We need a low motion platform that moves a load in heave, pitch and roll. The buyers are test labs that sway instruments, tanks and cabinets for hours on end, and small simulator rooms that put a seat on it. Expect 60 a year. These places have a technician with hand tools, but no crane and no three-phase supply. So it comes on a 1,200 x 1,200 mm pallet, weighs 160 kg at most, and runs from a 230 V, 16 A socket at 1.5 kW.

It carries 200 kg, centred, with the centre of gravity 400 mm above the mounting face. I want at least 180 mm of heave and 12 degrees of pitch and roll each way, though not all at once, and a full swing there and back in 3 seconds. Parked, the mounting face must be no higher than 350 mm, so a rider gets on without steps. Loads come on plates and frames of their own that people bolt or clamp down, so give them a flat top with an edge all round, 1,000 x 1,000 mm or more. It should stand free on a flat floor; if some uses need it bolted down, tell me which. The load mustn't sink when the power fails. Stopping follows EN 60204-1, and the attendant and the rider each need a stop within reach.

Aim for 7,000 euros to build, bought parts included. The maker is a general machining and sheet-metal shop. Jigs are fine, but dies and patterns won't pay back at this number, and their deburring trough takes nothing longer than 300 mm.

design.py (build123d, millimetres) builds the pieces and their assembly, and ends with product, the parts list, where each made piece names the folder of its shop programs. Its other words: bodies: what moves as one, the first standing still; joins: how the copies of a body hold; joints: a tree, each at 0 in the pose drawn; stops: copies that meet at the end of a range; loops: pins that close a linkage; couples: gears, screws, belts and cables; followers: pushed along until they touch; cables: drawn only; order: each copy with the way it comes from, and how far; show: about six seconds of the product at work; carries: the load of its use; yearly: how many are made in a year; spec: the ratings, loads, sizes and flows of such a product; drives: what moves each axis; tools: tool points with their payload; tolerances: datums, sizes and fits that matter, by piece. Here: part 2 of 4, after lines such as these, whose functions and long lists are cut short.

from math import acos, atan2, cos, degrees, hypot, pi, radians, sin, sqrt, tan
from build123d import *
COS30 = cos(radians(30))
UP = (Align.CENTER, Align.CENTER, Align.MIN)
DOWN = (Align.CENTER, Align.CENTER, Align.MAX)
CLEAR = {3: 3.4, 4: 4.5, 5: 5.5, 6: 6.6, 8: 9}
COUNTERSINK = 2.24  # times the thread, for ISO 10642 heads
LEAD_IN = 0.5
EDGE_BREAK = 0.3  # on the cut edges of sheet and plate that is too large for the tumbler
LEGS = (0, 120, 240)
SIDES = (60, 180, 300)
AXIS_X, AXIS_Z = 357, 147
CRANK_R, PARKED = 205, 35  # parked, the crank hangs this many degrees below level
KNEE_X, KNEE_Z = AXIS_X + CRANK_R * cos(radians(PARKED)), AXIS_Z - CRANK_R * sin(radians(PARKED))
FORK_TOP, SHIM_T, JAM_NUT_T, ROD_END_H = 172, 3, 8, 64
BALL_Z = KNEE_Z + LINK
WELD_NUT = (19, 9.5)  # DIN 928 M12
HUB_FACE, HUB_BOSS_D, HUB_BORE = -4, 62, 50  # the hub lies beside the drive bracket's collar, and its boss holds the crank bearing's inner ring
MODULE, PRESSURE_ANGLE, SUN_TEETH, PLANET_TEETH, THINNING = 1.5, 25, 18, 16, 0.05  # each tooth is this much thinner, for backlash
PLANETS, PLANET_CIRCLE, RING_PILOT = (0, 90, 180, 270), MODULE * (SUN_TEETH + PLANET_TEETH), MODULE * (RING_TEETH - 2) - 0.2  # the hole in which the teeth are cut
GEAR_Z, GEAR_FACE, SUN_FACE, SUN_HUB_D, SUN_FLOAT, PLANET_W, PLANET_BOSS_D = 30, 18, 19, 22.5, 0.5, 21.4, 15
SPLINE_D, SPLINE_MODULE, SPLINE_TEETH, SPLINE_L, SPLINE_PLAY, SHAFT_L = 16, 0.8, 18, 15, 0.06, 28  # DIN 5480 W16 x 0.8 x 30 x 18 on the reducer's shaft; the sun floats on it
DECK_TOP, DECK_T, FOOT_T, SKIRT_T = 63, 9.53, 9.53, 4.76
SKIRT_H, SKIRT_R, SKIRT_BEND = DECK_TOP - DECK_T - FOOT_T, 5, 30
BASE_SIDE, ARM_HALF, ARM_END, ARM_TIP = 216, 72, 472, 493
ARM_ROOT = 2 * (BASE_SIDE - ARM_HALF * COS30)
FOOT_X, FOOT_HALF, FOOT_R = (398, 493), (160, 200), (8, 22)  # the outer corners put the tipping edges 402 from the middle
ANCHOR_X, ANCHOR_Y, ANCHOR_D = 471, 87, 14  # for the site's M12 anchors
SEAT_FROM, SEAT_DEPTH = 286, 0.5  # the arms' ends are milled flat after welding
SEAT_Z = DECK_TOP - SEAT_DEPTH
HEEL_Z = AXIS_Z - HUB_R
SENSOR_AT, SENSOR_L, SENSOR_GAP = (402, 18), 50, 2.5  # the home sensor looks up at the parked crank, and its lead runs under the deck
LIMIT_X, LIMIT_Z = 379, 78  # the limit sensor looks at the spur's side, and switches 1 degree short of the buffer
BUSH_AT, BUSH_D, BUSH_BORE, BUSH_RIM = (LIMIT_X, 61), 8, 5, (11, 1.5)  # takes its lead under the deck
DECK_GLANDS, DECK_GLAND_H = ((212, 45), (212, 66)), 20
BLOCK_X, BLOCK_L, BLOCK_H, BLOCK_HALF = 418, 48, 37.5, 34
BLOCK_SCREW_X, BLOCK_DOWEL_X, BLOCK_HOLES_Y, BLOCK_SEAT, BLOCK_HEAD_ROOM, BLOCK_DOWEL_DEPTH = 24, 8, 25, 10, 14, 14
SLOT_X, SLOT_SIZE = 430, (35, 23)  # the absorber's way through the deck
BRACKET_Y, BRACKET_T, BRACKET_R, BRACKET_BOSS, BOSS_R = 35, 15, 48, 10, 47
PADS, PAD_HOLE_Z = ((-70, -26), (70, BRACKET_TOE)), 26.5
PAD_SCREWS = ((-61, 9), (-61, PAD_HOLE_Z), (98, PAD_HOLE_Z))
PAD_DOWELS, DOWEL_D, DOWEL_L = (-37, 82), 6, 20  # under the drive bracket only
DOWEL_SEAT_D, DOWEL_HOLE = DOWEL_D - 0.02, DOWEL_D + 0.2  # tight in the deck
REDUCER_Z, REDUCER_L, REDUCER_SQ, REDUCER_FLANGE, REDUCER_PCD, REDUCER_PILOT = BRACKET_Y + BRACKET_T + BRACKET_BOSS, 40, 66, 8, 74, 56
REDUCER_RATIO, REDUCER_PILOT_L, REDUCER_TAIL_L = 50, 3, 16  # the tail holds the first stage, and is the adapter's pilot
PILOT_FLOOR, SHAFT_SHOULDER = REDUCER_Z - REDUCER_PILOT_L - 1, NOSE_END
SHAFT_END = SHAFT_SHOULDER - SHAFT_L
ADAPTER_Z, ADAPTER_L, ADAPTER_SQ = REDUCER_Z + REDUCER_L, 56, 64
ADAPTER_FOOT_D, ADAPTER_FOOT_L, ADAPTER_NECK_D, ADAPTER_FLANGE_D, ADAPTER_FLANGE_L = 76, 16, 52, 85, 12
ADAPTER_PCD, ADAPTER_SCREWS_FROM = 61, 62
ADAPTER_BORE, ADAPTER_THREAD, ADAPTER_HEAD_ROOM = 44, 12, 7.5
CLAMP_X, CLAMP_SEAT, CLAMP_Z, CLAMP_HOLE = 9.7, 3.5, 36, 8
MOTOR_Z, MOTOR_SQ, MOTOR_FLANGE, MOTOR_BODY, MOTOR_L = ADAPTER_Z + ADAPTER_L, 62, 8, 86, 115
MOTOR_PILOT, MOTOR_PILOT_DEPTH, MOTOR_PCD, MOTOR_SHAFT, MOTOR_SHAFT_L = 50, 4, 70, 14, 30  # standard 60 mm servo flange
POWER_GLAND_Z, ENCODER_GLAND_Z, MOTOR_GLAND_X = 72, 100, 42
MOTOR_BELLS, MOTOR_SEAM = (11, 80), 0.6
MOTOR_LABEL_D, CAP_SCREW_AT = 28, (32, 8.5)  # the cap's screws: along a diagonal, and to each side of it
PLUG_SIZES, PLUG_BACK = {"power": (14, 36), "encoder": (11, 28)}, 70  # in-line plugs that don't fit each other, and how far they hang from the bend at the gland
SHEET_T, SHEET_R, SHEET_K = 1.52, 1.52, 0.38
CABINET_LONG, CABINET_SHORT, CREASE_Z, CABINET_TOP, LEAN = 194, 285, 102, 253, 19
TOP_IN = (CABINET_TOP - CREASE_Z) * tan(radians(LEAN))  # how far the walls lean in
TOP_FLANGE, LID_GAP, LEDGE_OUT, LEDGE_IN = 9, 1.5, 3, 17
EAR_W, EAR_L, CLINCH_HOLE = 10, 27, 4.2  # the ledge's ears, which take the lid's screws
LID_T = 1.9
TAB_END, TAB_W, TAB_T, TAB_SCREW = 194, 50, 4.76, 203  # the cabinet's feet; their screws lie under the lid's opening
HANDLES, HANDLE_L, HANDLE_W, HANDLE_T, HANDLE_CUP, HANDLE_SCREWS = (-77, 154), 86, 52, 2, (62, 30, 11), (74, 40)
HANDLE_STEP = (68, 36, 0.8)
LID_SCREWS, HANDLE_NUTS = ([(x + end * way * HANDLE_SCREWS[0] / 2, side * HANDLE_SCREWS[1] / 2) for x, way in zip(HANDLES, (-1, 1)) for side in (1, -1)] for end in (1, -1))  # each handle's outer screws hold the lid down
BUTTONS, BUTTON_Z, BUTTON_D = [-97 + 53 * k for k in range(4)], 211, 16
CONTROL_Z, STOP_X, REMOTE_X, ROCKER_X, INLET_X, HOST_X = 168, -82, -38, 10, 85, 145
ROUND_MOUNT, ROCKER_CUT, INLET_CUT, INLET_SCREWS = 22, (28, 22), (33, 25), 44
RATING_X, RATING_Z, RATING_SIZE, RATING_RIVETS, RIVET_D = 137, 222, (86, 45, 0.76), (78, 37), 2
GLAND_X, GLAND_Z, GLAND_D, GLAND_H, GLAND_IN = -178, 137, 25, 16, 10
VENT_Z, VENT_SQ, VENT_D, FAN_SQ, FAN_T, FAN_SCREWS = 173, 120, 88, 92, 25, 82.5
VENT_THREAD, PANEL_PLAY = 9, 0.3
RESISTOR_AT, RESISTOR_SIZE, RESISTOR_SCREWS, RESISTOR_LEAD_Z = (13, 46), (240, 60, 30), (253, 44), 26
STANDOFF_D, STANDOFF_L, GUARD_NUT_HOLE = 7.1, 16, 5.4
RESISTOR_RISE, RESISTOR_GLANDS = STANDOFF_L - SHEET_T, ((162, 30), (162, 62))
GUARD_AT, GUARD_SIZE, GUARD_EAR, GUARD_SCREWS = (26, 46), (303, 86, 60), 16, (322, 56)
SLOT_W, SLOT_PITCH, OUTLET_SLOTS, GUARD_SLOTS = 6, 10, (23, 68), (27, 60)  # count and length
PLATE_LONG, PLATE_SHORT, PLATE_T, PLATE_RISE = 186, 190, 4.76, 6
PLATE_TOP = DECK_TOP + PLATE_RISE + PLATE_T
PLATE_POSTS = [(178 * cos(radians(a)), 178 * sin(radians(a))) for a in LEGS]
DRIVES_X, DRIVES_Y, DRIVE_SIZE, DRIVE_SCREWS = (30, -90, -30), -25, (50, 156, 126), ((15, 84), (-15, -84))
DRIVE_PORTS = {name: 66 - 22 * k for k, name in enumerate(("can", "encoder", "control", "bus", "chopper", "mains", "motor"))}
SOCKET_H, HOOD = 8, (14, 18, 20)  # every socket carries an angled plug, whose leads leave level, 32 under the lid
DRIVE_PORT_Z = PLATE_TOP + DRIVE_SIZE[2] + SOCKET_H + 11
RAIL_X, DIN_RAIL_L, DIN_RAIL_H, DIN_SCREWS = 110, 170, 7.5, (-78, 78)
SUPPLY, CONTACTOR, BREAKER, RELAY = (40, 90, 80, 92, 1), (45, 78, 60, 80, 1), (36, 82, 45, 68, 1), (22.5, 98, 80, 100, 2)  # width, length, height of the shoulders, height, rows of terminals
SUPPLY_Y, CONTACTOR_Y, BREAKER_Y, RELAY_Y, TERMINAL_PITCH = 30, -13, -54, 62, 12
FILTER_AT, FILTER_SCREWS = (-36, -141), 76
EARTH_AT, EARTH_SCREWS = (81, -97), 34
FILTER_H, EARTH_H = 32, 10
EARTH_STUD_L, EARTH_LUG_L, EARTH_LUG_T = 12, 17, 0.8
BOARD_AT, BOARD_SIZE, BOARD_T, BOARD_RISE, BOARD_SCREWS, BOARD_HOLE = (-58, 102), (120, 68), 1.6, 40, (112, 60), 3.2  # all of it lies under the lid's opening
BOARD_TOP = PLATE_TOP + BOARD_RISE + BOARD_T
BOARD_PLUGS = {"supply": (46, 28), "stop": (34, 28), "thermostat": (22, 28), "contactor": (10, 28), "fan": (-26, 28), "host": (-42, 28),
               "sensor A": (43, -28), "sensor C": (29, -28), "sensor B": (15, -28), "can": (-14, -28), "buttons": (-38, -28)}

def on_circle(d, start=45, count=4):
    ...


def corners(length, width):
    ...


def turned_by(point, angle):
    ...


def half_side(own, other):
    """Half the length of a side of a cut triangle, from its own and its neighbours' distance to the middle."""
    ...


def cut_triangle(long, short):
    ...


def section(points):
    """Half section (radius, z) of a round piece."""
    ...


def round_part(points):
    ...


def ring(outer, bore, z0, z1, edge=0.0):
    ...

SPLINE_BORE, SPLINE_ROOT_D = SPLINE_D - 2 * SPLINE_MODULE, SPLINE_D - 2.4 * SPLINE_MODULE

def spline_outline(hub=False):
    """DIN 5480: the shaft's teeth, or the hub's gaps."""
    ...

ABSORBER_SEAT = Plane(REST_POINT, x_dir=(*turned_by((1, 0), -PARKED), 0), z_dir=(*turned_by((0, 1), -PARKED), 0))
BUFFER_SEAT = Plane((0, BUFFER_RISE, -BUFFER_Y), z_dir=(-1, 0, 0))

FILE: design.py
# ================================================================ Reducer, adapter and motor
def fluted_square(side, pcd, flute):
    """A square body whose corners are cut back for the flange screws."""
    with BuildSketch() as body:
        Rectangle(side, side)
        with PolarLocations(pcd / 2 + 10, 4, 45):
            SlotCenterToCenter(20, 2 * flute, mode=Mode.SUBTRACT)
        with PolarLocations(pcd / 2 + 10, 4, 45):
            Rectangle(20, side, mode=Mode.SUBTRACT)
    return body.sketch


def adapter_screws():
    return on_circle(ADAPTER_PCD, ADAPTER_SCREWS_FROM)


def make_reducer_housing():
    """Origin in the mounting face."""
    pilot, tail, end = REDUCER_PILOT / 2 - 0.01, ADAPTER_BORE / 2 - 0.01, REDUCER_L + REDUCER_TAIL_L
    with BuildPart() as housing:
        with BuildSketch():
            RectangleRounded(REDUCER_SQ, REDUCER_SQ, 5)
            with Locations(*on_circle(REDUCER_PCD)):
                Circle(CLEAR[8] / 2, mode=Mode.SUBTRACT)
        extrude(amount=REDUCER_FLANGE)
        extrude(fluted_square(REDUCER_SQ, REDUCER_PCD, 7), REDUCER_L)
        revolve(section([(0, -REDUCER_PILOT_L), (pilot - LEAD_IN, -REDUCER_PILOT_L), (pilot, LEAD_IN - REDUCER_PILOT_L), (pilot, 0), (tail, 0), (tail, end - 1), (tail - 1, end), (0, end)]), Axis.Z)
        revolve(section([(0, -REDUCER_PILOT_L), (12.53, -REDUCER_PILOT_L), (12.53, 10), (27, 10), (27, 36), (19, 36), (19, end - 5), (9.03, end - 5), (9.03, end), (0, end)]), Axis.Z, mode=Mode.SUBTRACT)
        with Locations(*[(x, y, REDUCER_L) for x, y in adapter_screws()]):
            Cylinder(2, ADAPTER_THREAD, align=DOWN, mode=Mode.SUBTRACT)
    return housing.part


def make_reducer_output():
    """Splined output shaft with the second stage"""
    neck, shoulder, end = SPLINE_ROOT_D / 2 - 0.04, SHAFT_SHOULDER - REDUCER_Z, SHAFT_END - REDUCER_Z
    with BuildPart() as shaft:
        extrude(Plane.XY.offset(end + 1) * spline_outline(), SPLINE_L, dir=(0, 0, 1))
        revolve(section([(0, end), (neck - 1, end), (neck, end + 1), (neck, shoulder), (12.5, shoulder), (12.5, 10.05), (26, 10.05), (26, 35.95), (5, 35.95), (5, 16), (0, 16)]), Axis.Z)
    return shaft.part


def make_reducer_input():
    """First stage, with the hub that clamps the motor's shaft"""
    clamp, mouth, end = REDUCER_L + CLAMP_Z, REDUCER_L + ADAPTER_L - MOTOR_SHAFT_L - 1, REDUCER_L + REDUCER_TAIL_L
    with BuildPart() as hub:
        revolve(section([(0, 17), (4.5, 17), (4.5, 37), (18, 37), (18, end - 5.05), (9, end - 5.05), (9, end + 2), (11, end + 2), (11, clamp - 7), (14.5, clamp - 7), (14.5, clamp + 7),
                         (MOTOR_SHAFT / 2, clamp + 7), (MOTOR_SHAFT / 2, mouth), (0, mouth)]), Axis.Z)
        with Locations((10, 0, clamp + 7)):
            Box(10, 1.5, 14, align=DOWN, mode=Mode.SUBTRACT)
        with Locations(Plane.ZX.shift_origin((CLAMP_X, 0, clamp))):
            add(round_part([(0, -12), (2, -12), (2, 0), (CLEAR[4] / 2, 0), (CLEAR[4] / 2, CLAMP_SEAT), (3.7, CLAMP_SEAT), (3.7, 15), (0, 15)]), mode=Mode.SUBTRACT)
    return hub.part


def make_motor_adapter():
    """Origin in the face that seats on the reducer. Its screws go in through holes in its own flange at the motor's end."""
    flange, bore, pilot = ADAPTER_L - ADAPTER_FLANGE_L, ADAPTER_BORE / 2, MOTOR_PILOT / 2
    with BuildPart() as adapter:
        revolve(section([(bore, 0), (ADAPTER_FOOT_D / 2, 0), (ADAPTER_FOOT_D / 2, ADAPTER_FOOT_L), (ADAPTER_NECK_D / 2, ADAPTER_FOOT_L), (ADAPTER_NECK_D / 2, flange), (ADAPTER_FLANGE_D / 2, flange),
                         (ADAPTER_FLANGE_D / 2, ADAPTER_L), (pilot + LEAD_IN, ADAPTER_L), (pilot, ADAPTER_L - LEAD_IN), (pilot, ADAPTER_L - MOTOR_PILOT_DEPTH), (bore, ADAPTER_L - MOTOR_PILOT_DEPTH)]), Axis.Z)
        Box(ADAPTER_SQ, ADAPTER_SQ, 3 * ADAPTER_L, mode=Mode.INTERSECT)
        with Locations(*adapter_screws()):
            Cylinder(CLEAR[4] / 2, ADAPTER_FOOT_L, align=UP, mode=Mode.SUBTRACT)
            with Locations((0, 0, flange)):
                Cylinder(ADAPTER_HEAD_ROOM / 2, ADAPTER_FLANGE_L, align=UP, mode=Mode.SUBTRACT)
        with Locations(*[(x, y, flange) for x, y in on_circle(MOTOR_PCD)]):
            Cylinder(5 / 2, ADAPTER_FLANGE_L, align=UP, mode=Mode.SUBTRACT)  # M5
        with Locations(Plane.ZX.shift_origin((CLAMP_X, 0, CLAMP_Z))):
            Cylinder(CLAMP_HOLE / 2, ADAPTER_SQ, align=UP, mode=Mode.SUBTRACT)  # for the key of the clamping hub
    return adapter.part


def motor_cap_screws():
    return [(*turned_by((CAP_SCREW_AT[0], way * CAP_SCREW_AT[1]), 45 + 90 * k), MOTOR_BODY) for k in range(4) for way in (-1, 1)]


def make_motor_housing():
    """Origin in the flange's face; the leads leave toward +x."""
    with BuildPart() as housing:
        with BuildSketch():
            RectangleRounded(MOTOR_SQ, MOTOR_SQ, 5)
            with Locations(*on_circle(MOTOR_PCD)):
                Circle(CLEAR[5] / 2, mode=Mode.SUBTRACT)
        extrude(amount=MOTOR_FLANGE)
        extrude(fluted_square(MOTOR_SQ, MOTOR_PCD, 5), MOTOR_BODY)
        with BuildSketch(Plane.XY.offset(MOTOR_BELLS[0])):
            with PolarLocations(MOTOR_SQ / 2, 4):
                with GridLocations(0, 25, 1, 2):
                    Rectangle(3.5, 3)  # grooves between the ribs
        extrude(amount=MOTOR_BELLS[1] - MOTOR_BELLS[0], mode=Mode.SUBTRACT)
        for z in MOTOR_BELLS:  # the seams of the end bells
            with BuildSketch(Plane.XY.offset(z)):
                Rectangle(MOTOR_SQ + 2, MOTOR_SQ + 2)
                add(fluted_square(MOTOR_SQ - 2 * MOTOR_SEAM, MOTOR_PCD, 5 + MOTOR_SEAM), mode=Mode.SUBTRACT)
            extrude(amount=MOTOR_SEAM / 2, both=True, mode=Mode.SUBTRACT)
        with Locations(*motor_cap_screws()):
            Cylinder(2.25, 3, align=UP)  # screw heads on the end bell
        with BuildSketch(*[Plane((x, y, z + 3)) for x, y, z in motor_cap_screws()]):
            RegularPolygon(1, 6, major_radius=False)
        extrude(amount=-1.5, mode=Mode.SUBTRACT)
        Cylinder(MOTOR_PILOT / 2 - 0.01, 3, align=DOWN)
        with Locations(Plane.YZ.offset(26).shift_origin((26, 0, POWER_GLAND_Z))):
            Cylinder(7, MOTOR_GLAND_X - 26, align=UP)
        revolve(section([(0, -3), (8.53, -3), (8.53, 10), (27, 10), (27, MOTOR_BODY), (0, MOTOR_BODY)]), Axis.Z, mode=Mode.SUBTRACT)
    return housing.part


def make_motor_cap():
    with BuildPart() as cap:
        with BuildSketch(Plane.XY.offset(MOTOR_BODY)):
            Rectangle(MOTOR_SQ - 1, MOTOR_SQ - 1)
            Rectangle(MOTOR_SQ - 2, MOTOR_SQ - 2, rotation=45, mode=Mode.INTERSECT)
        extrude(amount=MOTOR_L - MOTOR_BODY)
        chamfer(cap.faces().sort_by(Axis.Z)[-1].edges(), 1)
        with Locations(*motor_cap_screws()):
            Cylinder(3.2, MOTOR_L, align=UP, mode=Mode.SUBTRACT)  # flutes over the screws
        with Locations((0, 0, MOTOR_L)):
            Cylinder(MOTOR_LABEL_D / 2, 0.5, align=DOWN, mode=Mode.SUBTRACT)
        with Locations(Plane.YZ.offset(26).shift_origin((26, 0, ENCODER_GLAND_Z))):
            Cylinder(6, MOTOR_GLAND_X - 26, align=UP)
        with Locations((0, 0, MOTOR_BODY)):
            Cylinder(27, MOTOR_L - MOTOR_BODY - 3, align=UP, mode=Mode.SUBTRACT)
    return cap.part


def make_motor_stator():
    return round_part([(16.5, 15), (19, 15), (19, 11), (25, 11), (25, 15), (27, 15), (27, 63), (25, 63), (25, 67), (19, 67), (19, 63), (16.5, 63)])


def make_motor_rotor():
    shaft = MOTOR_SHAFT / 2
    return round_part([(0, -MOTOR_SHAFT_L), (shaft - LEAD_IN, -MOTOR_SHAFT_L), (shaft, LEAD_IN - MOTOR_SHAFT_L), (shaft, -3), (8.5, -3), (8.5, 10.05), (11, 10.05), (11, 15), (16, 15), (16, 63), (9, 63), (9, 68.95), (6, 68.95), (6, 88), (4, 88), (4, 102), (0, 102)])


def make_motor_brake():
    return round_part(ring(54, 12.06, 69, MOTOR_BODY))


def make_motor_encoder():
    return round_part([(7, MOTOR_BODY), (22, MOTOR_BODY), (22, 106), (0, 106), (0, 103), (4.1, 103), (4.1, 89), (7, 89)])


def make_plug(kind):
    """The two halves of an in-line plug, latched."""
    side, length = PLUG_SIZES[kind]
    with BuildPart() as plug:
        Box(side - 2, side - 2, length)
        Box(side, side, side)
        with Locations((0, side / 2 + 0.5, 2)):
            Box(4, 2, side)
    return plug.part


# ================================================================ Base
def thrice(*points):
    return [turned_by(point, a) for a in LEGS for point in points]


def deck_holes():
    """Holes with coarse and with fine threads, by size, and the dowel holes."""
    pads = lambda holes, ways: thrice(*[(AXIS_X + x, way * (BRACKET_Y + z)) for way in ways for x, z in holes])
    blocks = lambda x: thrice((BLOCK_X + x, BLOCK_HOLES_Y), (BLOCK_X + x, -BLOCK_HOLES_Y))
    return ({8: pads(PAD_SCREWS, (1, -1)) + blocks(BLOCK_SCREW_X), 6: thrice((TAB_SCREW, 0)) + PLATE_POSTS}, {8: thrice(SENSOR_AT), 12: thrice(*DECK_GLANDS)},
            pads([(x, PAD_HOLE_Z) for x in PAD_DOWELS], (1,)) + blocks(BLOCK_DOWEL_X))


def deck_outline():
    tapped, fine, dowels = deck_holes()
    arm = [(ARM_ROOT, -ARM_HALF), (ARM_END, -ARM_HALF), (ARM_END, ARM_HALF), (ARM_ROOT, ARM_HALF)]
    with BuildSketch() as outline:
        Polygon(*[turned_by(p, a) for a in LEGS for p in arm], align=None)
        fillet([v for v in outline.vertices() if hypot(v.X, v.Y) < ARM_END], SKIRT_R)
        for d, places in [*tapped.items(), *fine.items(), (DOWEL_SEAT_D, dowels), (BUSH_D, thrice(BUSH_AT))]:
            with Locations(*places):
                Circle(d / 2, mode=Mode.SUBTRACT)
        with PolarLocations(SLOT_X, len(LEGS)):
            SlotOverall(*SLOT_SIZE, mode=Mode.SUBTRACT)
    return outline.sketch


def make_deck():
    with BuildPart() as deck:
        extrude(deck_outline(), DECK_T)
        with Locations((0, 0, DECK_T)), PolarLocations(SEAT_FROM, len(LEGS)):
            Box(ARM_END, 2 * BASE_SIDE, SEAT_DEPTH, align=(Align.MIN, Align.CENTER, Align.MAX), mode=Mode.SUBTRACT)
        ends = deck.faces().sort_by_distance((0, 0, 0))[-len(LEGS):]
        chamfer(ends.edges(), EDGE_BREAK)
        chamfer([edge for hole in deck.faces().sort_by(Axis.Z)[0].inner_wires() for edge in hole.edges()], EDGE_BREAK)
    return deck.part


SKIRT_SETBACK = SKIRT_R * tan(radians(SKIRT_BEND / 2))
SKIRT_MIDDLE = ARM_ROOT * COS30 - ARM_HALF / 2 - SKIRT_SETBACK  # half of the flat between the bends
SKIRT_WING = ARM_END - ARM_ROOT - SKIRT_SETBACK, ARM_TIP - ARM_ROOT - SKIRT_SETBACK  # along the top and the bottom edge


def make_skirt():
    """Side wall of the base from one arm's tip to the next: x along it, y up, the outer face at z = 0."""
    bend = Axis((SKIRT_MIDDLE, 0, SKIRT_R), (0, -1, 0))
    wing = Pos(SKIRT_MIDDLE, 0, SKIRT_R) * Rot(0, -SKIRT_BEND, 0) * Pos(0, 0, -SKIRT_R)
    with BuildPart() as skirt:
        Box(SKIRT_MIDDLE, SKIRT_H, SKIRT_T, align=(Align.MIN, Align.MIN, Align.MAX))
        revolve(skirt.faces().sort_by(Axis.X)[-1], bend, SKIRT_BEND)
        with BuildSketch(Plane(wing)):
            Polygon((0, 0), (SKIRT_WING[1], 0), (SKIRT_WING[0], SKIRT_H), (0, SKIRT_H), align=None)
        extrude(amount=-SKIRT_T)
        chamfer(skirt.faces().sort_by(Axis.X)[-1].edges(), EDGE_BREAK)
        mirror(about=Plane.YZ)
    return skirt.part


NOSE_SLOPE = degrees(atan2(SKIRT_H, ARM_TIP - ARM_END))
NOSE_L = hypot(SKIRT_H, ARM_TIP - ARM_END) - SKIRT_T / tan(radians(NOSE_SLOPE))


def make_nose_plate():
    with BuildPart() as plate:
        Box(2 * (ARM_HALF - SKIRT_T), NOSE_L, SKIRT_T, align=(Align.CENTER, Align.MAX, Align.MIN))
    return plate.part


def make_foot():
    with BuildPart() as foot:
        with BuildSketch() as outline:
            Polygon((FOOT_X[0], -FOOT_HALF[0]), (FOOT_X[1], -FOOT_HALF[1]), (FOOT_X[1], FOOT_HALF[1]), (FOOT_X[0], FOOT_HALF[0]), align=None)
            for x, r in zip(FOOT_X, FOOT_R):
                fillet([v for v in outline.vertices() if abs(v.X - x) < 0.01], r)
            with Locations((ANCHOR_X, ANCHOR_Y), (ANCHOR_X, -ANCHOR_Y)):
                Circle(ANCHOR_D / 2, mode=Mode.SUBTRACT)
        extrude(amount=FOOT_T)
        chamfer([edge for face in foot.faces().filter_by(Plane.XY) for edge in face.edges()], EDGE_BREAK)
    return foot.part


# ================================================================ Cabinet
def up_wall(z):
    """How far up the sloping wall a height lies, from the crease."""
    return (z - CREASE_Z) / cos(radians(LEAN))


def wall_folds(own, other):
    """A wall's sloping face (y from, y to, half widths there) and the fold below and above it: (angle, length, half width at its end and at its root).
    Neighbouring walls meet at their inner edges, and are welded in the groove outside."""
    setback = lambda angle: (SHEET_R + SHEET_T) * tan(radians(angle / 2))
    half = lambda inset: half_side(own - inset, other - inset)
    inset = lambda y: y * sin(radians(LEAN)) + SHEET_T * cos(radians(LEAN))
    low, high = setback(LEAN), up_wall(CABINET_TOP) - setback(90 - LEAN)
    face = (low, high, half(inset(low)), half(inset(high)))
    above = (90 - LEAN, TOP_FLANGE - setback(90 - LEAN), half(TOP_IN + TOP_FLANGE), half(TOP_IN + setback(90 - LEAN)))
    skirt = CREASE_Z - DECK_TOP - low
    return face, (LEAN, skirt, face[2], face[2]), above


def wall_flat(start, end, wide, narrow, bends):
    """A flat of a wall from y = start to end, under z = 0. Its outer edges are broken, but for those at the bends."""
    with BuildPart() as flat:
        with BuildSketch():
            Polygon((-wide, start), (wide, start), (narrow, end), (-narrow, end), align=None)
        extrude(amount=-SHEET_T)
        chamfer([edge for edge in flat.faces().sort_by(Axis.Z)[-1].edges() if all(abs(edge.center().Y - y) > 0.01 for y in bends)], EDGE_BREAK)
    return flat.part


def folded_wall(own, other, cutouts=None):
    """Origin on the crease, in the outer face: x across, y up the slope, z outward."""
    (low, high, wide, narrow), below, above = wall_folds(own, other)
    with BuildPart() as wall:
        add(wall_flat(low, high, wide, narrow, (low, high)))
        if cutouts:
            extrude(cutouts, SHEET_T, dir=(0, 0, -1), mode=Mode.SUBTRACT)
        for edge, (angle, length, tip, root) in ((Pos(0, low) * Rot(0, 0, 180), below), (Pos(0, high), above)):
            with BuildSketch(Plane(edge * Rot(90, 0, 0))):
                Rectangle(2 * root, SHEET_T, align=(Align.CENTER, Align.MAX))
            bend = edge * Pos(0, 0, -SHEET_R - SHEET_T)
            revolve(axis=Axis(bend.position, -Plane(bend).x_dir), revolution_arc=angle)
            add(bend * Rot(-angle, 0, 0) * Pos(0, 0, SHEET_R + SHEET_T) * wall_flat(0, length, root, tip, (0,)))
    return wall.part


def switch_wall_cutouts():
    row = up_wall(CONTROL_Z)
    with BuildSketch() as holes:
        with Locations((GLAND_X, up_wall(GLAND_Z))):
            Circle((GLAND_D + PANEL_PLAY) / 2)
        with Locations(*[(x, up_wall(BUTTON_Z)) for x in BUTTONS], (REMOTE_X, row)):
            Circle((BUTTON_D + PANEL_PLAY) / 2)
        with Locations((RATING_X, up_wall(RATING_Z))), GridLocations(*RATING_RIVETS, 2, 2):
            Circle(RIVET_D / 2 + 0.1)
        with Locations((STOP_X, row), (HOST_X, row)):
            Circle((ROUND_MOUNT + PANEL_PLAY) / 2)
        with Locations((ROCKER_X, row)):
            Rectangle(ROCKER_CUT[0] + PANEL_PLAY, ROCKER_CUT[1] + PANEL_PLAY)
        with Locations((INLET_X, row)):  # IEC 60320 C20
            RectangleRounded(INLET_CUT[0] + PANEL_PLAY, INLET_CUT[1] + PANEL_PLAY, 2)
            with GridLocations(INLET_SCREWS, 0, 2, 1):
                Circle(CLEAR[3] / 2)
    return holes.sketch


def vent_wall_cutouts():
    with BuildSketch() as holes:
        with Locations((GLAND_X, up_wall(GLAND_Z))):
            Circle((GLAND_D + PANEL_PLAY) / 2)
        with Locations((0, up_wall(VENT_Z))):
            Circle(VENT_D / 2)
            with GridLocations(FAN_SCREWS, FAN_SCREWS, 2, 2):
                Circle(CLEAR[4] / 2)
    return holes.sketch


def air_slots(count, length):
    with BuildSketch() as slots:
        with GridLocations(SLOT_PITCH, 0, count, 1):
            SlotOverall(length, SLOT_W, rotation=90)
    return slots.sketch


def rear_wall_cutouts():
    with BuildSketch() as holes:
        with Locations((GLAND_X, up_wall(GLAND_Z))):
            Circle((GLAND_D + PANEL_PLAY) / 2)
        with Locations(RESISTOR_AT):
            add(air_slots(*OUTLET_SLOTS))
            with GridLocations(*RESISTOR_SCREWS, 2, 2):
                Circle(STANDOFF_D / 2)
        with Locations(GUARD_AT), GridLocations(*GUARD_SCREWS, 2, 2):
            Circle(GUARD_NUT_HOLE / 2)
        with Locations(*RESISTOR_GLANDS):
            Circle((12 + PANEL_PLAY) / 2)
    return holes.sketch

def make_switch_wall():
    return folded_wall(CABINET_LONG, CABINET_SHORT, switch_wall_cutouts())


def make_vent_wall():
    return folded_wall(CABINET_LONG, CABINET_SHORT, vent_wall_cutouts())


def make_rear_wall():
    return folded_wall(CABINET_LONG, CABINET_SHORT, rear_wall_cutouts())


def folded_strip(plane, half):
    """The section of a bent sheet, from half of its middle line."""
    with BuildSketch(plane) as strip:
        with BuildLine():
            FilletPolyline(*[(-x, z) for x, z in half[::-1]], *half, radius=SHEET_R + SHEET_T / 2)
        trace(line_width=SHEET_T)
    return strip.sketch


def cut_edges(sheet):
    """The square edges that run along a bent sheet's skins."""
    faces = {}
    for face in sheet.faces():
        for edge in face.edges():
            faces.setdefault(edge, []).append(face)
    square = lambda edge, one, other: abs(one.normal_at(edge @ 0.5).dot(other.normal_at(edge @ 0.5))) < 0.1
    return [edge for edge, pair in faces.items() if square(edge, *pair) and abs(edge.length - SHEET_T) > 0.01]


def make_resistor_guard():
    """A folded box, open toward the wall, with an ear at each end; origin on the wall."""
    (length, width, height), bend = GUARD_SIZE, SHEET_R + SHEET_T
    x, y, z = (length - SHEET_T) / 2, (width - SHEET_T) / 2, height - SHEET_T / 2
    with BuildPart() as guard:
        for plane, half, span in ((Plane.XZ, [(x, z), (x, SHEET_T / 2), (length / 2 + GUARD_EAR, SHEET_T / 2)], width), (Plane.YZ, [(y, z), (y, LID_GAP)], length)):
            strip = extrude(folded_strip(plane, half), span / 2 - bend, both=True, mode=Mode.PRIVATE)
            add(strip.chamfer(EDGE_BREAK, None, cut_edges(strip)))
        extrude(air_slots(*GUARD_SLOTS), height, mode=Mode.SUBTRACT)
        chamfer([edge for skin in guard.faces().filter_by(Plane.XY) for slot in skin.inner_wires() for edge in slot.edges()], EDGE_BREAK)
        with GridLocations(*GUARD_SCREWS, 2, 2):
            Hole(CLEAR[4] / 2)
    return guard.part


def make_corner_wall():
    return folded_wall(CABINET_SHORT, CABINET_LONG)


def make_cabinet_foot():
    with BuildPart() as foot:
        with BuildSketch():
            with Locations((TAB_END, 0)):
                Rectangle(CABINET_SHORT - SHEET_T - TAB_END, TAB_W, align=(Align.MIN, Align.CENTER))
            with Locations((TAB_SCREW, 0)):
                Circle(CLEAR[6] / 2, mode=Mode.SUBTRACT)
        extrude(amount=TAB_T)
    return foot.part


def top_outline(inset):
    return cut_triangle(CABINET_LONG - TOP_IN - inset, CABINET_SHORT - TOP_IN - inset)


def make_lid_ledge():
    """Drawing note: all edges but those of the clinch holes are brushed."""
    with BuildPart() as ledge:
        with BuildSketch():
            Polygon(*top_outline(LEDGE_OUT), align=None)
            Polygon(*top_outline(LEDGE_IN), align=None, mode=Mode.SUBTRACT)
            for x, y in LID_SCREWS:
                with Locations((x + (EAR_L if x > 0 else -EAR_L) / 2, y)):
                    SlotCenterToCenter(EAR_L, EAR_W)
            Polygon(*top_outline(LEDGE_OUT), align=None, mode=Mode.INTERSECT)
            with Locations(*LID_SCREWS):
                Circle(CLINCH_HOLE / 2, mode=Mode.SUBTRACT)
        extrude(amount=SHEET_T)
    return ledge.part


def lid_outline():
    with BuildSketch() as outline:
        Polygon(*top_outline(TOP_FLANGE + LID_GAP), align=None)
        with Locations(*[(x, 0) for x in HANDLES]):
            RectangleRounded(HANDLE_CUP[0] + 1, HANDLE_CUP[1] + 1, 3, mode=Mode.SUBTRACT)
            with GridLocations(*HANDLE_SCREWS, 2, 2):
                Circle(CLEAR[3] / 2, mode=Mode.SUBTRACT)
    return outline.sketch


def make_lid():
    with BuildPart() as lid:
        extrude(lid_outline(), LID_T)
        chamfer([edge for face in lid.faces().filter_by(Plane.XY) for edge in face.outer_wire().edges()], EDGE_BREAK)
    return lid.part


def make_rating_plate():
    with BuildPart() as plate:
        with BuildSketch():
            RectangleRounded(*RATING_SIZE[:2], 2)
            with GridLocations(*RATING_RIVETS, 2, 2):
                Circle(RIVET_D / 2 + 0.1, mode=Mode.SUBTRACT)
        extrude(amount=RATING_SIZE[2])
    return plate.part


def make_handle():
    length, width, depth = HANDLE_CUP
    with BuildPart() as handle:
        with BuildSketch():
            RectangleRounded(HANDLE_L, HANDLE_W, 2)
        extrude(amount=HANDLE_T)
        chamfer(handle.faces().sort_by(Axis.Z)[-1].edges(), 0.8)
        with BuildSketch():
            RectangleRounded(length, width, 3)
        extrude(amount=-depth)
        with BuildSketch(Plane.XY.offset(HANDLE_T)):
            RectangleRounded(length - 2, width - 2, 2)
        extrude(amount=-depth - HANDLE_T + 1, mode=Mode.SUBTRACT)
        with BuildSketch(Plane.XY.offset(HANDLE_T)):
            RectangleRounded(*HANDLE_STEP[:2], 4)
        extrude(amount=-HANDLE_STEP[2], mode=Mode.SUBTRACT)
        with Locations((0, width / 2 - 6, HANDLE_T - HANDLE_STEP[2])):
            Box(length - 2, 10, 3, align=DOWN)  # the grip, folded flat
        with Locations(*[(x, y, HANDLE_T) for x, y in corners(*HANDLE_SCREWS)]):
            CounterSinkHole(CLEAR[3] / 2, COUNTERSINK * 3 / 2, HANDLE_T, 90)
    return handle.part


def make_fan_filter():
    """Louvred grille with a plain band at its foot; its slats shed downward, and leave two thirds of the fan's opening free."""
    slats, pitch, frame, proud, blade, margin = 10, 10, 6, 11, 2.5, 12
    rows = [VENT_SQ / 2 - pitch * k for k in range(slats + 1)]
    with BuildPart() as grille:
        Box(VENT_SQ, VENT_SQ, frame, align=UP)
        with BuildSketch(Plane.YZ):
            for y in rows[:-1]:
                Polygon((y, frame), (y, frame + 1), (y - pitch + 3, proud), (y - pitch + 3, frame), align=None)
            Polygon((rows[-1], frame), (rows[-1] - 4, proud - 1), (-VENT_SQ / 2, proud), (-VENT_SQ / 2, frame), align=None)
        extrude(amount=VENT_SQ / 2, both=True)
        with BuildSketch(Plane.YZ):
            for y in [y - pitch + 3 for y in rows[:-1]]:
                Polygon((y, proud - 1), (y - pitch + blade, proud - 1), (y - pitch + blade + 5, 0), (y + 5, 0), align=None)
        extrude(amount=VENT_SQ / 2 - margin, both=True, mode=Mode.SUBTRACT)
        with Locations(*corners(FAN_SCREWS, FAN_SCREWS)):
            Cylinder(4.5, VENT_THREAD + 1, align=UP)
            Cylinder(2, VENT_THREAD, align=UP, mode=Mode.SUBTRACT)
    return grille.part


def make_fan():
    with BuildPart() as fan:
        with BuildSketch():
            RectangleRounded(FAN_SQ, FAN_SQ, 4)
            Circle(VENT_D / 2, mode=Mode.SUBTRACT)
            with Locations(*corners(FAN_SCREWS, FAN_SCREWS)):
                Circle(CLEAR[4] / 2, mode=Mode.SUBTRACT)
        extrude(amount=FAN_T)
        Cylinder(17, FAN_T - 2, align=UP)
        with PolarLocations(30, 4):
            Box(30, 3, 3, align=UP)
        with Locations((0, 0, 14)), PolarLocations(28.5, 7):
            Box(27, 22, 1.2, rotation=(40, 0, 0))
    return fan.part


def panel_nut(bore, flats, height):
    with BuildPart() as nut:
        with BuildSketch():
            RegularPolygon(flats / 2, 6, major_radius=False)
            Circle(bore / 2, mode=Mode.SUBTRACT)
        extrude(amount=height)
    return nut.part


def make_cable_gland():
    with BuildPart() as gland:
        revolve(section([(8, -GLAND_IN), (GLAND_D / 2, -GLAND_IN), (GLAND_D / 2, 0), (17, 0), (17, GLAND_H - 4), (14, GLAND_H), (9, GLAND_H), (8, GLAND_H - 1)]), Axis.Z)
        add(panel_nut(16, 34, 4))
    return gland.part


def make_small_gland(bore):
    with BuildPart() as gland:
        revolve(section([(bore / 2, -8), (6, -8), (6, 6), (7.5, 6), (7.5, DECK_GLAND_H - 3), (5, DECK_GLAND_H), (bore / 2, DECK_GLAND_H)]), Axis.Z)
        add(panel_nut(bore, 15, 4))
    return gland.part


def make_push_button():
    with BuildPart() as button:
        Box(24, 18, 7, align=UP)
        Cylinder(BUTTON_D / 2, 24, align=DOWN)
        with Locations((0, 0, 7)):
            Box(20, 14, 3, align=DOWN, mode=Mode.SUBTRACT)
    return button.part


def make_button_lens():
    with BuildPart() as lens:
        with Locations((0, 0, 4)):
            Box(20, 14, 5, align=UP)
        chamfer(lens.faces().sort_by(Axis.Z)[-1].edges(), 0.6)
    return lens.part


def make_stop_button():
    return round_part([(0, -32), (ROUND_MOUNT / 2, -32), (ROUND_MOUNT / 2, 0), (14, 0), (14, 4), (9, 4), (9, 8), (15, 8), (15, 13), (11, 16), (0, 17)])


def make_host_socket():
    with BuildPart() as socket:
        revolve(section([(0, -22), (ROUND_MOUNT / 2, -22), (ROUND_MOUNT / 2, 0), (14, 0), (14, 3), (0, 3)]), Axis.Z)
        with Locations((0, 0, 3)):
            Box(8.5, 7.8, 9, align=DOWN, mode=Mode.SUBTRACT)  # USB type B
    return socket.part


def make_remote_socket():
    """M12 socket to IEC 61076-2-101, with an M16 mount."""
    return round_part([(0, -18), (BUTTON_D / 2, -18), (BUTTON_D / 2, 0), (10, 0), (10, 4), (7.5, 4), (7.5, 10), (6, 10), (6, 3), (4.1, 3), (4.1, 9), (0, 9)])


def make_mains_switch():
    length, width = ROCKER_CUT
    with BuildPart() as switch:
        Box(length + 3, width + 3, 2, align=UP)
        Box(length, width, 20, align=DOWN)
        with BuildSketch(Plane.XZ):
            Polygon((-12, 2), (12, 2), (12, 8), (0, 4.5), (-12, 3), align=None)
            for way in (1, -1):  # catches
                Polygon((way * length / 2, -SHEET_T), (way * length / 2, -8), (way * (length / 2 + 0.7), -SHEET_T), align=None)
        extrude(amount=9, both=True)
        with Locations((0, 0, -20)), GridLocations(12, 11, 2, 2):
            Box(0.8, 6.3, 8, align=DOWN)
    return switch.part


def make_mains_inlet():
    with BuildPart() as inlet:
        with BuildSketch():
            RectangleRounded(INLET_SCREWS + 10, INLET_CUT[1] + 6, 5)
        extrude(amount=3)
        with BuildSketch():
            RectangleRounded(*INLET_CUT, 2)
        extrude(amount=-21)
        with Locations((0, 0, 3)):
            Box(29, 21, 20, align=DOWN, mode=Mode.SUBTRACT)
            with GridLocations(INLET_SCREWS, 0, 2, 1):
                CounterSinkHole(CLEAR[3] / 2, COUNTERSINK * 3 / 2, 3, 90)
        with Locations((-6.5, -4, -27), (6.5, -4, -27), (0, 4, -27)):
            Box(5, 2, 22, align=UP)
    return inlet.part


# ================================================================ Inside the cabinet
def plate_holes():
    """Tapped holes of the mounting plate, by thread."""
    return {4: [(x + dx, DRIVES_Y + dy) for x in DRIVES_X for dx, dy in DRIVE_SCREWS] + [(RAIL_X, y) for y in DIN_SCREWS] + [(FILTER_AT[0] + way * FILTER_SCREWS / 2, FILTER_AT[1]) for way in (-1, 1)]
            + [(EARTH_AT[0] + way * EARTH_SCREWS / 2, EARTH_AT[1]) for way in (-1, 1)],
            3: [(BOARD_AT[0] + x, BOARD_AT[1] + y) for x, y in corners(*BOARD_SCREWS)]}


def make_mounting_plate():
    with BuildPart() as plate:
        with BuildSketch() as outline:
            Polygon(*cut_triangle(PLATE_LONG, PLATE_SHORT), align=None)
            fillet(outline.vertices(), 10)
            for d, places in [*plate_holes().items(), (CLEAR[6], PLATE_POSTS)]:
                with Locations(*places):
                    Circle(d / 2, mode=Mode.SUBTRACT)
        extrude(amount=PLATE_T)
        chamfer([edge for face in plate.faces().filter_by(Plane.XY) for edge in face.outer_wire().edges()], EDGE_BREAK)
    return plate.part


def make_controller_board():
    with BuildPart() as board:
        with BuildSketch():
            Rectangle(*BOARD_SIZE)
            with Locations(*corners(*BOARD_SCREWS)):
                Circle(BOARD_HOLE / 2, mode=Mode.SUBTRACT)
        extrude(amount=BOARD_T)
    return board.part


def make_board_standoff():
    with BuildPart() as standoff:
        with BuildSketch():
            RegularPolygon(5.5 / 2, 6, major_radius=False)
        extrude(amount=BOARD_RISE)
        Cylinder(1.5, 6, align=DOWN)
        with Locations((0, 0, BOARD_RISE)):
            Cylinder(1.5, 6, align=DOWN, mode=Mode.SUBTRACT)
    return standoff.part


def make_servo_drive():
    """It lies on its heat sink's back, with its sockets up, and comes with a set of keyed angled plugs."""
    width, length, depth = DRIVE_SIZE
    with BuildPart() as drive:
        Box(width, length + 22, 4, align=UP)
        Box(width, length, depth, align=UP)
        with Locations((width / 2, 0, 38)), Locations(*[(0, 0, 8 * k) for k in range(-3, 4)]):
            Box(24, length, 5, mode=Mode.SUBTRACT)  # fins
        with Locations(*DRIVE_SCREWS):
            Hole(CLEAR[4] / 2)
        with Locations(*[(0, y, depth) for y in DRIVE_PORTS.values()]):
            Box(HOOD[0] + 2, HOOD[1] + 2, SOCKET_H, align=UP)
            with Locations((0, 0, SOCKET_H)):
                Box(*HOOD, align=UP)
    return drive.part


def make_din_rail():
    """Top-hat rail to EN 60715, 35 x 7.5."""
    half = [(13.5, 0), (13.5, DIN_RAIL_H - 1), (17.5, DIN_RAIL_H - 1), (17.5, DIN_RAIL_H), (12.5, DIN_RAIL_H), (12.5, 1)]
    with BuildPart() as rail:
        with BuildSketch(Plane.XZ):
            Polygon(*half, *[(-x, z) for x, z in half[::-1]], align=None)
        extrude(amount=DIN_RAIL_L / 2, both=True)
        with Locations(*[(0, y) for y in DIN_SCREWS]):
            Hole(CLEAR[4] / 2)
    return rail.part


def rail_device(width, length, shoulder, height, rows):
    """A housing that snaps on the rail; origin on the rail's top. Its terminals are on the shoulders."""
    half = [(17.6, 0), (17.6, -1.05), (17, -1.05), (17.6, -3), (length / 2, -3), (length / 2, shoulder), (22.5, shoulder), (22.5, height)]
    with BuildPart() as device:
        with BuildSketch(Plane.XZ):
            Polygon(*half, *[(-x, z) for x, z in half[::-1]], align=None)
        extrude(amount=width / 2, both=True)
        for row in range(rows):
            with Locations((0, 0, shoulder)), GridLocations(length - 18 - 2 * row * TERMINAL_PITCH, width / 2, 2, 2):
                Cylinder(3.5, 2, align=DOWN, mode=Mode.SUBTRACT)
    return device.part


def flanged_unit(length, width, height, screws, across=0):
    with BuildPart() as unit:
        Box(screws + 12, width, 1.5, align=UP)
        Box(length, width, height, align=UP)
        chamfer(unit.faces().sort_by(Axis.Z)[-1].edges(), 1.5)
        with GridLocations(screws, across, 2, 2 if across else 1):
            Hole(CLEAR[4] / 2)
    return unit.part


def make_earth_stud():
    return round_part([(0, 0), (5, 0), (5, EARTH_LUG_T), (2.5, EARTH_LUG_T), (2.5, EARTH_STUD_L), (0, EARTH_STUD_L)])


def make_earth_lug():
    """Crimped ring terminal; its wire leaves toward +x."""
    with BuildPart() as lug:
        with BuildSketch():
            Circle(5)
            Rectangle(EARTH_LUG_L, 4, align=(Align.MIN, Align.CENTER))
            Circle(5.3 / 2, mode=Mode.SUBTRACT)
        extrude(amount=EARTH_LUG_T)
        with Locations((EARTH_LUG_L, 0)):
            Box(8, 4, 4, align=(Align.MAX, Align.CENTER, Align.MIN))
    return lug.part


# ================================================================ Standard parts
SOCKET_KEY = {3: 2.5, 4: 3, 5: 4, 6: 5, 8: 6, 12: 10}


def screw(d, length, head, key, socket_depth):
    """head: its half section from the shank to the top."""
    top = head[-1][1]
    with BuildPart() as body:
        revolve(section([(0, -length), (d / 2 - 0.1 * d, -length), (d / 2, 0.1 * d - length), *head, (0, top)]), Axis.Z)
        with BuildSketch(Plane.XY.offset(top)):
            RegularPolygon(key / 2, 6, major_radius=False)
        extrude(amount=-socket_depth, mode=Mode.SUBTRACT)
    return body.part


def cap_screw(d, length):
    r = {3: 5.5, 4: 7, 5: 8.5, 6: 10, 8: 13, 12: 18}[d] / 2
    return screw(d, length, [(d / 2, 0), (r, 0), (r, 0.9 * d), (r - 0.1 * d, d)], SOCKET_KEY[d], 0.55 * d)


def button_screw(d, length):
    return screw(d, length, [(d / 2, 0), (0.95 * d, 0), (0.95 * d, 0.1 * d), (0.8 * d, 0.33 * d), (0.42 * d, 0.55 * d)], 0.6 * d, 0.35 * d)


def countersunk_screw(d, length):
    return screw(d, length, [(d / 2, -0.62 * d), (COUNTERSINK * d / 2, 0)], 2 * d / 3, 0.4 * d)


def rivet(d, grip):
    head = [(0.875 * d, 0), (0.7 * d, 0.35 * d), (0.35 * d, 0.55 * d), (0, 0.6 * d)]
    return round_part([*[(r, -grip - z) for r, z in head[::-1]], (d / 2, -grip), (d / 2, 0), *head])


def clinch_nut(d, hole, outside, height):
    return round_part([(d / 2, -0.9), (hole / 2, -0.9), (hole / 2, 0), (outside / 2, 0), (outside / 2, height), (d / 2, height)])


def make_weld_nut():
    with BuildPart() as nut:
        Box(WELD_NUT[0], WELD_NUT[0], WELD_NUT[1], align=UP)
        chamfer(nut.edges().filter_by(Axis.Z), 1.5)
        Hole(12 / 2)
    return nut.part


def hex_nut(d, flats, height, insert=0.0):
    with BuildPart() as nut:
        add(panel_nut(d, flats, height))
        edge = flats * 0.06
        revolve(section([(0, 0), (flats / 2, 0), (flats * 0.6, edge), (flats * 0.6, height - edge), (flats / 2, height), (0, height)]), Axis.Z, mode=Mode.INTERSECT)
        if insert:
            revolve(section([(d / 2, height), (0.47 * flats, height), (0.4 * flats, height + insert), (d / 2, height + insert)]), Axis.Z)
    return nut.part


# ================================================================ Places
def leg(angle):
    return Rot(0, 0, angle)


MOTOR_SIDE = Location(Plane((AXIS_X, 0, AXIS_Z), x_dir=(-1, 0, 0), z_dir=(0, 1, 0)))
COVER_SIDE = Location(Plane((AXIS_X, 0, AXIS_Z), x_dir=(1, 0, 0), z_dir=(0, -1, 0)))
CRANK = MOTOR_SIDE * Rot(0, 0, PARKED)
KNEE = CRANK * Pos(-CRANK_R, 0, 0)
BALL = Location(Plane((KNEE_X, 0, BALL_Z), x_dir=(1, 0, 0), z_dir=(0, -1, 0)))
FLIP = Rot(0, 180, 0)
PLANET_AXES = [CRANK * Rot(0, 0, a) * Pos(PLANET_CIRCLE / 2, 0) for a in PLANETS]
PLANET_PLACES = [axis * Pos(0, 0, GEAR_Z) * Rot(0, 0, 0 if a % 180 else 180 / PLANET_TEETH) for axis, a in zip(PLANET_AXES, PLANETS)]  # each turned into mesh
BLOCK = Location(Plane((BLOCK_X, 0, SEAT_Z), x_dir=(1, 0, 0), z_dir=(0, -1, 0)))
ABSORBER, BUFFER = BLOCK * Location(ABSORBER_SEAT), BLOCK * Location(BUFFER_SEAT)
HOME_SENSOR, LIMIT_SENSOR = Pos(*SENSOR_AT, HEEL_Z - SENSOR_GAP) * FLIP, MOTOR_SIDE * Pos(AXIS_X - LIMIT_X, LIMIT_Z - AXIS_Z, HUB_FACE + SENSOR_GAP)
FORK_CROWN_Z = KNEE_Z + FORK_TOP
HEAD_SIDES = [leg(a) * BALL * turn for a, turn in zip(LEGS, (Pos(), FLIP, Pos()))]  # the top joints' screws go in from where the rim leaves room
NUT_SIDES = [side * FLIP for side in HEAD_SIDES]


def wall(angle, distance=CABINET_LONG):
    return leg(angle) * Location(Plane((distance, 0, CREASE_Z), x_dir=(0, 1, 0), z_dir=(cos(radians(LEAN)), 0, sin(radians(LEAN)))))


def on_wall(angle, x, z):
    return wall(angle) * Pos(x, up_wall(z))


def behind(place):
    return place * Pos(0, 0, -SHEET_T) * FLIP


def at(place, x=0.0, y=0.0, z=0.0):
    return (place * Pos(x, y, z)).position


def each_leg(*places):
    return [leg(a) * place for a in LEGS for place in places]


REAR, LEFT, FRONT = SIDES
LID = Pos(0, 0, CABINET_TOP - SHEET_T)
BUTTON_PLACES = [on_wall(LEFT, x, BUTTON_Z) for x in BUTTONS]
STOP, REMOTE, ROCKER, INLET, HOST = (on_wall(LEFT, x, CONTROL_Z) for x in (STOP_X, REMOTE_X, ROCKER_X, INLET_X, HOST_X))
RATING = on_wall(LEFT, RATING_X, RATING_Z)
GLANDS = [on_wall(a, GLAND_X, GLAND_Z) for a in SIDES]
INTAKE, RESISTOR, GUARD = on_wall(FRONT, 0, VENT_Z), wall(REAR) * Pos(*RESISTOR_AT, RESISTOR_RISE), wall(REAR) * Pos(*GUARD_AT)
RESISTOR_POSTS, GUARD_NUTS = [wall(REAR) * Pos(*RESISTOR_AT) * Pos(x, y) for x, y in corners(*RESISTOR_SCREWS)], [GUARD * Pos(x, y) for x, y in corners(*GUARD_SCREWS)]
RESISTOR_GLAND_PLACES = [wall(REAR) * Pos(x, y) for x, y in RESISTOR_GLANDS]
RAIL_TOP = PLATE_TOP + DIN_RAIL_H
EARTH_STUDS = [Pos(214, -42, DECK_TOP) * Rot(0, 0, 255), Pos(240, 0, DECK_TOP + TAB_T) * Rot(0, 0, 240), LID * Pos(20, -100) * FLIP]  # base, cabinet and lid

# ================================================================ Wiring
# Rails:
#   230 V, 16 A: inlet - mains switch - filter - breaker; from there to the 24 V supply, and through the contactor to the three servo drives (5.1 A each, 15 A peak).
#   Earth: inlet - earth terminal on the mounting plate - a stud each on base, cabinet and lid. Filter and drives take it from the zinc-plated plate and their cables' earth cores, the motors from their power cables.
#   DC bus, 320 V: links the three drives, and nothing else. Above 380 V drive B's chopper switches the braking resistor across it (7.6 A; 180 W on average in steady heave).
#     The resistor's heat-proof leads come in through two brass glands; its case is earthed by its lead and its standoffs, and the guard by its screws.
#     The fan's 10 l/s take the cabinet's other 90 W with 7 K of rise, and then leave over the resistor, which settles near 155 C, and its guard near 60 C.
#   24 V, 3.2 A: supply - safety relay, and supply - controller board, which makes its own 3.3 V, and feeds the fan (0.1 A), the buttons' lamps and the home sensors. Each drive feeds its own limit sensor.
#   Stop loop, two channels: safety relay - both contacts of the stop button - remote stop socket - relay. The rider's and the attendant's stop, with the reset button, plug in there; without them nothing runs.
#     The relay resets only by hand, and only while the contactor's mirror contact is closed.
#   24 V behind the relay's instant contact: the quick-stop input in each drive's control plug. When it opens, the drives ramp their cranks to rest together in 0.25 s, and close their brakes.
#   24 V behind its three delayed contacts, which open 0.5 s later: two feed the drives' two safe-torque-off inputs and their brake outputs (0.3 A each);
#     the third feeds the contactor's coil (0.15 A) through the resistor's thermal switch and a MOSFET on the board. They take the torque off, drop the brakes and open the mains, whatever the drives have done (stop category 1 to EN 60204-1).
# Each motor: phases, earth and brake in one 7 mm cable (4 x 0.5 + 2 x 0.25 mm2; 2.8 A, 8.4 A peak) from its drive, which switches the brake itself, across a varistor, and drops it on any fault; encoder in a 6 mm cable to the same drive.
# Each limit sensor (under the deck and up through a gland) opens the overtravel input in its drive's control plug, which stops the motor at full torque and latches a fault.
# Each home sensor (by the same way), the four buttons and the host socket go to inputs of the board; the board commands the drives over CAN.
# Each lead has a plug that fits only its own socket on the board; the three home sensors' plugs are alike, with one pin-out.
# Coloured cables are single cores. Black, grey and white ones are sheathed, hold all cores of their circuit, and fan out to their terminals; each is drawn to one terminal
# The tabs of inlet and switch wear insulating boots. Boots, cable ties and the remote stops and reset, which come in the box on their own lead, aren't drawn
def lead(d, finish, *way):
    """A cable along straight runs between the points, with its corners rounded."""
    points, through = [Vector(p) for p in way], []
    runs = [(b - a).normalized() for a, b in zip(points, points[1:])]
    through.append((points[0], runs[0]))
    for corner, before, after in zip(points[1:], runs, runs[1:]):
        back = 3.3 * d * tan(radians(before.get_angle(after)) / 2)
        through += [(corner - before * back, before), (corner + after * back, after)]
    through.append((points[-1], runs[-1]))
    return {"d": d, "finish": finish, "through": [["base", list(p), list(v)] for p, v in through]}


POWER_D, ENCODER_D, SIGNAL_D, MAINS_D, CORE_D, RESISTOR_D = 7, 6, 3.5, 6.7, 3.4, 6  # mains: 3 x 1.5 mm2; single cores: 2.5 mm2; resistor: 3 x 1 mm2
BLACK, GREY, WHITE_SILICONE, LIVE, NEUTRAL, EARTH = "black rubber", "grey plastic", "white silicone", "brown plastic", "blue plastic", "green-yellow plastic"
GLAND_WAYS = {"power": (-3.9, 0), "encoder": (3.9, 0)}  # side by side in the gland's bore
GAP_BC, GAP_CA = (DRIVES_X[1] + DRIVES_X[2]) / 2, (DRIVES_X[2] + DRIVES_X[0]) / 2  # the lanes between the drives


def hanging_loop(kind, gland_z, drop_x, low_y, low_z):
    """The way of a motor's lead, as for leg A: out of the motor, down in a loop and up to the cabinet's gland."""
    y, x = MOTOR_Z + gland_z, AXIS_X - MOTOR_GLAND_X
    low = [Vector(drop_x, y - 25, low_z), Vector(drop_x, low_y, low_z)] if low_z < AXIS_Z else []
    return [Vector(x, y, AXIS_Z), Vector(drop_x, y, AXIS_Z), *low, at(GLANDS[0], *GLAND_WAYS[kind], GLAND_H + 20)]


LOOPS = [{"power": hanging_loop("power", POWER_GLAND_Z, 291, 160, power), "encoder": hanging_loop("encoder", ENCODER_GLAND_Z, 268, 182, encoder)}
         for power, encoder in ((AXIS_Z, AXIS_Z), (52, 75), (32, 59))]
PLUGS = [{kind: leg(a) * Location(Plane(way[-1] + (way[-2] - way[-1]).normalized() * PLUG_BACK, z_dir=way[-1] - way[-2])) for kind, way in loops.items()} for a, loops in zip(LEGS, LOOPS)]


def port(k, name, x=0, y=0):
    """The plug on a socket of drive k: its face toward x or y (1 or -1)."""
    return Vector(DRIVES_X[k] + x * HOOD[0] / 2, DRIVES_Y + DRIVE_PORTS[name] + y * HOOD[1] / 2, DRIVE_PORT_Z)


def out_of(k, name, x=0, y=0):
    """The corner at which a lead turns into that plug, and the plug; x or y says how far off, and on which side."""
    end = port(k, name, (x > 0) - (x < 0), (y > 0) - (y < 0))
    return end + (x, y, 0), end


def down_to(point, z):
    """The corner over a socket or terminal, and that itself."""
    return Vector(point.X, point.Y, z), point


def board_socket(name, shift=0):
    return Vector(BOARD_AT[0] + BOARD_PLUGS[name][0] + shift, BOARD_AT[1] + BOARD_PLUGS[name][1], BOARD_TOP)


def terminal(device, y, end, side, row=0):
    return Vector(RAIL_X + end * ((device[1] - 18) / 2 - row * TERMINAL_PITCH), y + side * device[0] / 4, RAIL_TOP + device[2] - 2)


def links(name, d):
    """Straight from plug to plug: drive A to C, and C to B."""
    return [lead(d, GREY, port(one, name, -1), port(other, name, 1)) for one, other in ((0, 2), (2, 1))]


INSIDE_WAYS = [  # from each gland to its drive
    {"power": [(170, -40, 200), *out_of(0, "motor", 40)], "encoder": out_of(0, "encoder", 128)},
    {"power": [(-130, 136, DRIVE_PORT_Z), *out_of(1, "motor", -33)], "encoder": [(-114, 108, DRIVE_PORT_Z), *out_of(1, "encoder", -21)]},
    {"power": out_of(2, "motor", y=-32), "encoder": [(-52, -164, 148), (GAP_BC, -116, 175), (GAP_BC, DRIVES_Y + DRIVE_PORTS["encoder"], 175), *out_of(2, "encoder", -23)]}]
SENSOR_WAYS = [[(168, 84, 103), (60, 92, 125)], [(-100, 104, 134)], [(GAP_BC, -175, 116), (GAP_BC, -100, 116), (GAP_BC, 56, 128)]]  # round the drives to the board
LIMIT_LEVEL = DRIVE_PORT_Z + 6  # over the other leads
LIMIT_WAYS = [[(186, 40, 200)], [(-100, 160, 190), (GAP_BC, 100, LIMIT_LEVEL)], [(-45, -185, 200), (GAP_BC, -125, LIMIT_LEVEL)]]


def under_deck(k, start, gland):
    """Down from a point in the deck, along under it, and up through a gland."""
    low = HEEL_Z - SENSOR_GAP - SENSOR_L - 12
    return [at(leg(LEGS[k]), *p) for p in ((*start, low), (*gland, low), (*gland, DECK_TOP + DECK_GLAND_H + 14))]


def leg_wiring(k):
    """Motor power, encoder, home sensor and limit sensor of one leg."""
    cables, here = [], lambda p: at(leg(LEGS[k]), *p)
    for (kind, way), d in zip(LOOPS[k].items(), (POWER_D, ENCODER_D)):
        plug, half = PLUGS[k][kind], PLUG_SIZES[kind][1] / 2
        cables += [lead(d, BLACK, *map(here, way[:-1]), at(plug, z=-half)), lead(d, BLACK, at(plug, z=half), here(way[-1]), at(GLANDS[k], *GLAND_WAYS[kind], -42), *INSIDE_WAYS[k][kind])]
    home, limit = (here(at(sensor, z=SENSOR_L)) for sensor in (HOME_SENSOR, LIMIT_SENSOR))
    overtravel = [(point.X, point.Y, LIMIT_LEVEL) for point in out_of(k, "control", (135, 23, -23)[k])]
    return cables + [lead(SIGNAL_D, BLACK, home, *under_deck(k, SENSOR_AT, DECK_GLANDS[0]), *SENSOR_WAYS[k], *down_to(board_socket(f"sensor {'ABC'[k]}"), 134)),
                     lead(SIGNAL_D, BLACK, limit, here((*BUSH_AT, LIMIT_Z)), *under_deck(k, BUSH_AT, DECK_GLANDS[1]), *LIMIT_WAYS[k], *overtravel)]


def from_resistor(n):
    """Out of the resistor's end, and in through its gland."""
    gland, z = RESISTOR_GLAND_PLACES[n], RESISTOR_RISE + RESISTOR_LEAD_Z
    return at(gland, RESISTOR_AT[0] + RESISTOR_SIZE[0] / 2 - RESISTOR_GLANDS[n][0], 0, z), at(gland, z=z), at(gland, z=-30)


def mains_wiring():
    filter_top, earth = Vector(*FILTER_AT, PLATE_TOP + FILTER_H), Vector(*EARTH_AT, PLATE_TOP + EARTH_H)
    filter_in, filter_out = filter_top - (12, 0, 0), filter_top + (12, 0, 0)
    breaker_in, breaker_out, breaker_tap = terminal(BREAKER, BREAKER_Y, -1, -1), terminal(BREAKER, BREAKER_Y, 1, -1), terminal(BREAKER, BREAKER_Y, 1, 1)
    contactor_in, contactor_out, supply_in = terminal(CONTACTOR, CONTACTOR_Y, 1, 1), terminal(CONTACTOR, CONTACTOR_Y, -1, -1), terminal(SUPPLY, SUPPLY_Y, 1, -1)
    chopper = [point - (0, 0, 6) for point in out_of(1, "chopper", -23)]
    cables = [lead(CORE_D, core, at(INLET, x, -4, -27), at(INLET, x, -4, -deep), at(ROCKER, -x * 6 / 6.5, -5.5, -deep), at(ROCKER, -x * 6 / 6.5, -5.5, -28)) for core, x, deep in ((LIVE, -6.5, 40), (NEUTRAL, 6.5, 45))]
    cables += [
        lead(MAINS_D, GREY, at(ROCKER, 0, 5.5, -28), at(ROCKER, 0, 5.5, -52), (-121, -112, 150), *down_to(filter_in, 134)),
        lead(MAINS_D, GREY, *down_to(filter_out, 131)[::-1], (46, -116, 123), (76, -106, 160), *down_to(breaker_in, 160)),
        lead(MAINS_D, GREY, *down_to(breaker_out, 168)[::-1], (165, -33, 172), *down_to(contactor_in, 168)),
        lead(MAINS_D, GREY, *down_to(breaker_tap, 150)[::-1], (128, -20, 190), *down_to(supply_in, 190)),
        lead(MAINS_D, GREY, *down_to(contactor_out, DRIVE_PORT_Z)[::-1], *out_of(0, "mains", 43)),
        *links("mains", MAINS_D), *links("bus", MAINS_D),
        lead(RESISTOR_D, WHITE_SILICONE, *from_resistor(0), (-100, 105, 208), (-120, 30, 208), *chopper),
        lead(CORE_D, EARTH, at(INLET, 0, 4, -27), at(INLET, 0, 4, -38), (-132, -112, 140), (-100, -110, 112), (56, -110, 108), *down_to(earth - (9, 0, 0), 108))]
    lid_loop = [(x, y, 236) for x, y in ((-24, -85), (-24, 50), (4, 50), (4, -80))]  # over the drives: the slack with which the lid is laid aside
    detours = [[(200, -88, 83), (160, -104, 87)], [(205, -46, 89), (178, -84, 97)], [*lid_loop, (-12, -122, 230), (-6, -109, 170), (62, -107.5, 119)]]
    for n, (stud, detour) in enumerate(zip(EARTH_STUDS, detours)):
        z = EARTH_LUG_T + 2
        cables.append(lead(CORE_D, EARTH, at(stud, EARTH_LUG_L, 0, z), at(stud, EARTH_LUG_L + 12, 0, z), *detour, *down_to(earth + (9 - 6 * n, 0, 0), 99 + 10 * n)))
    return cables
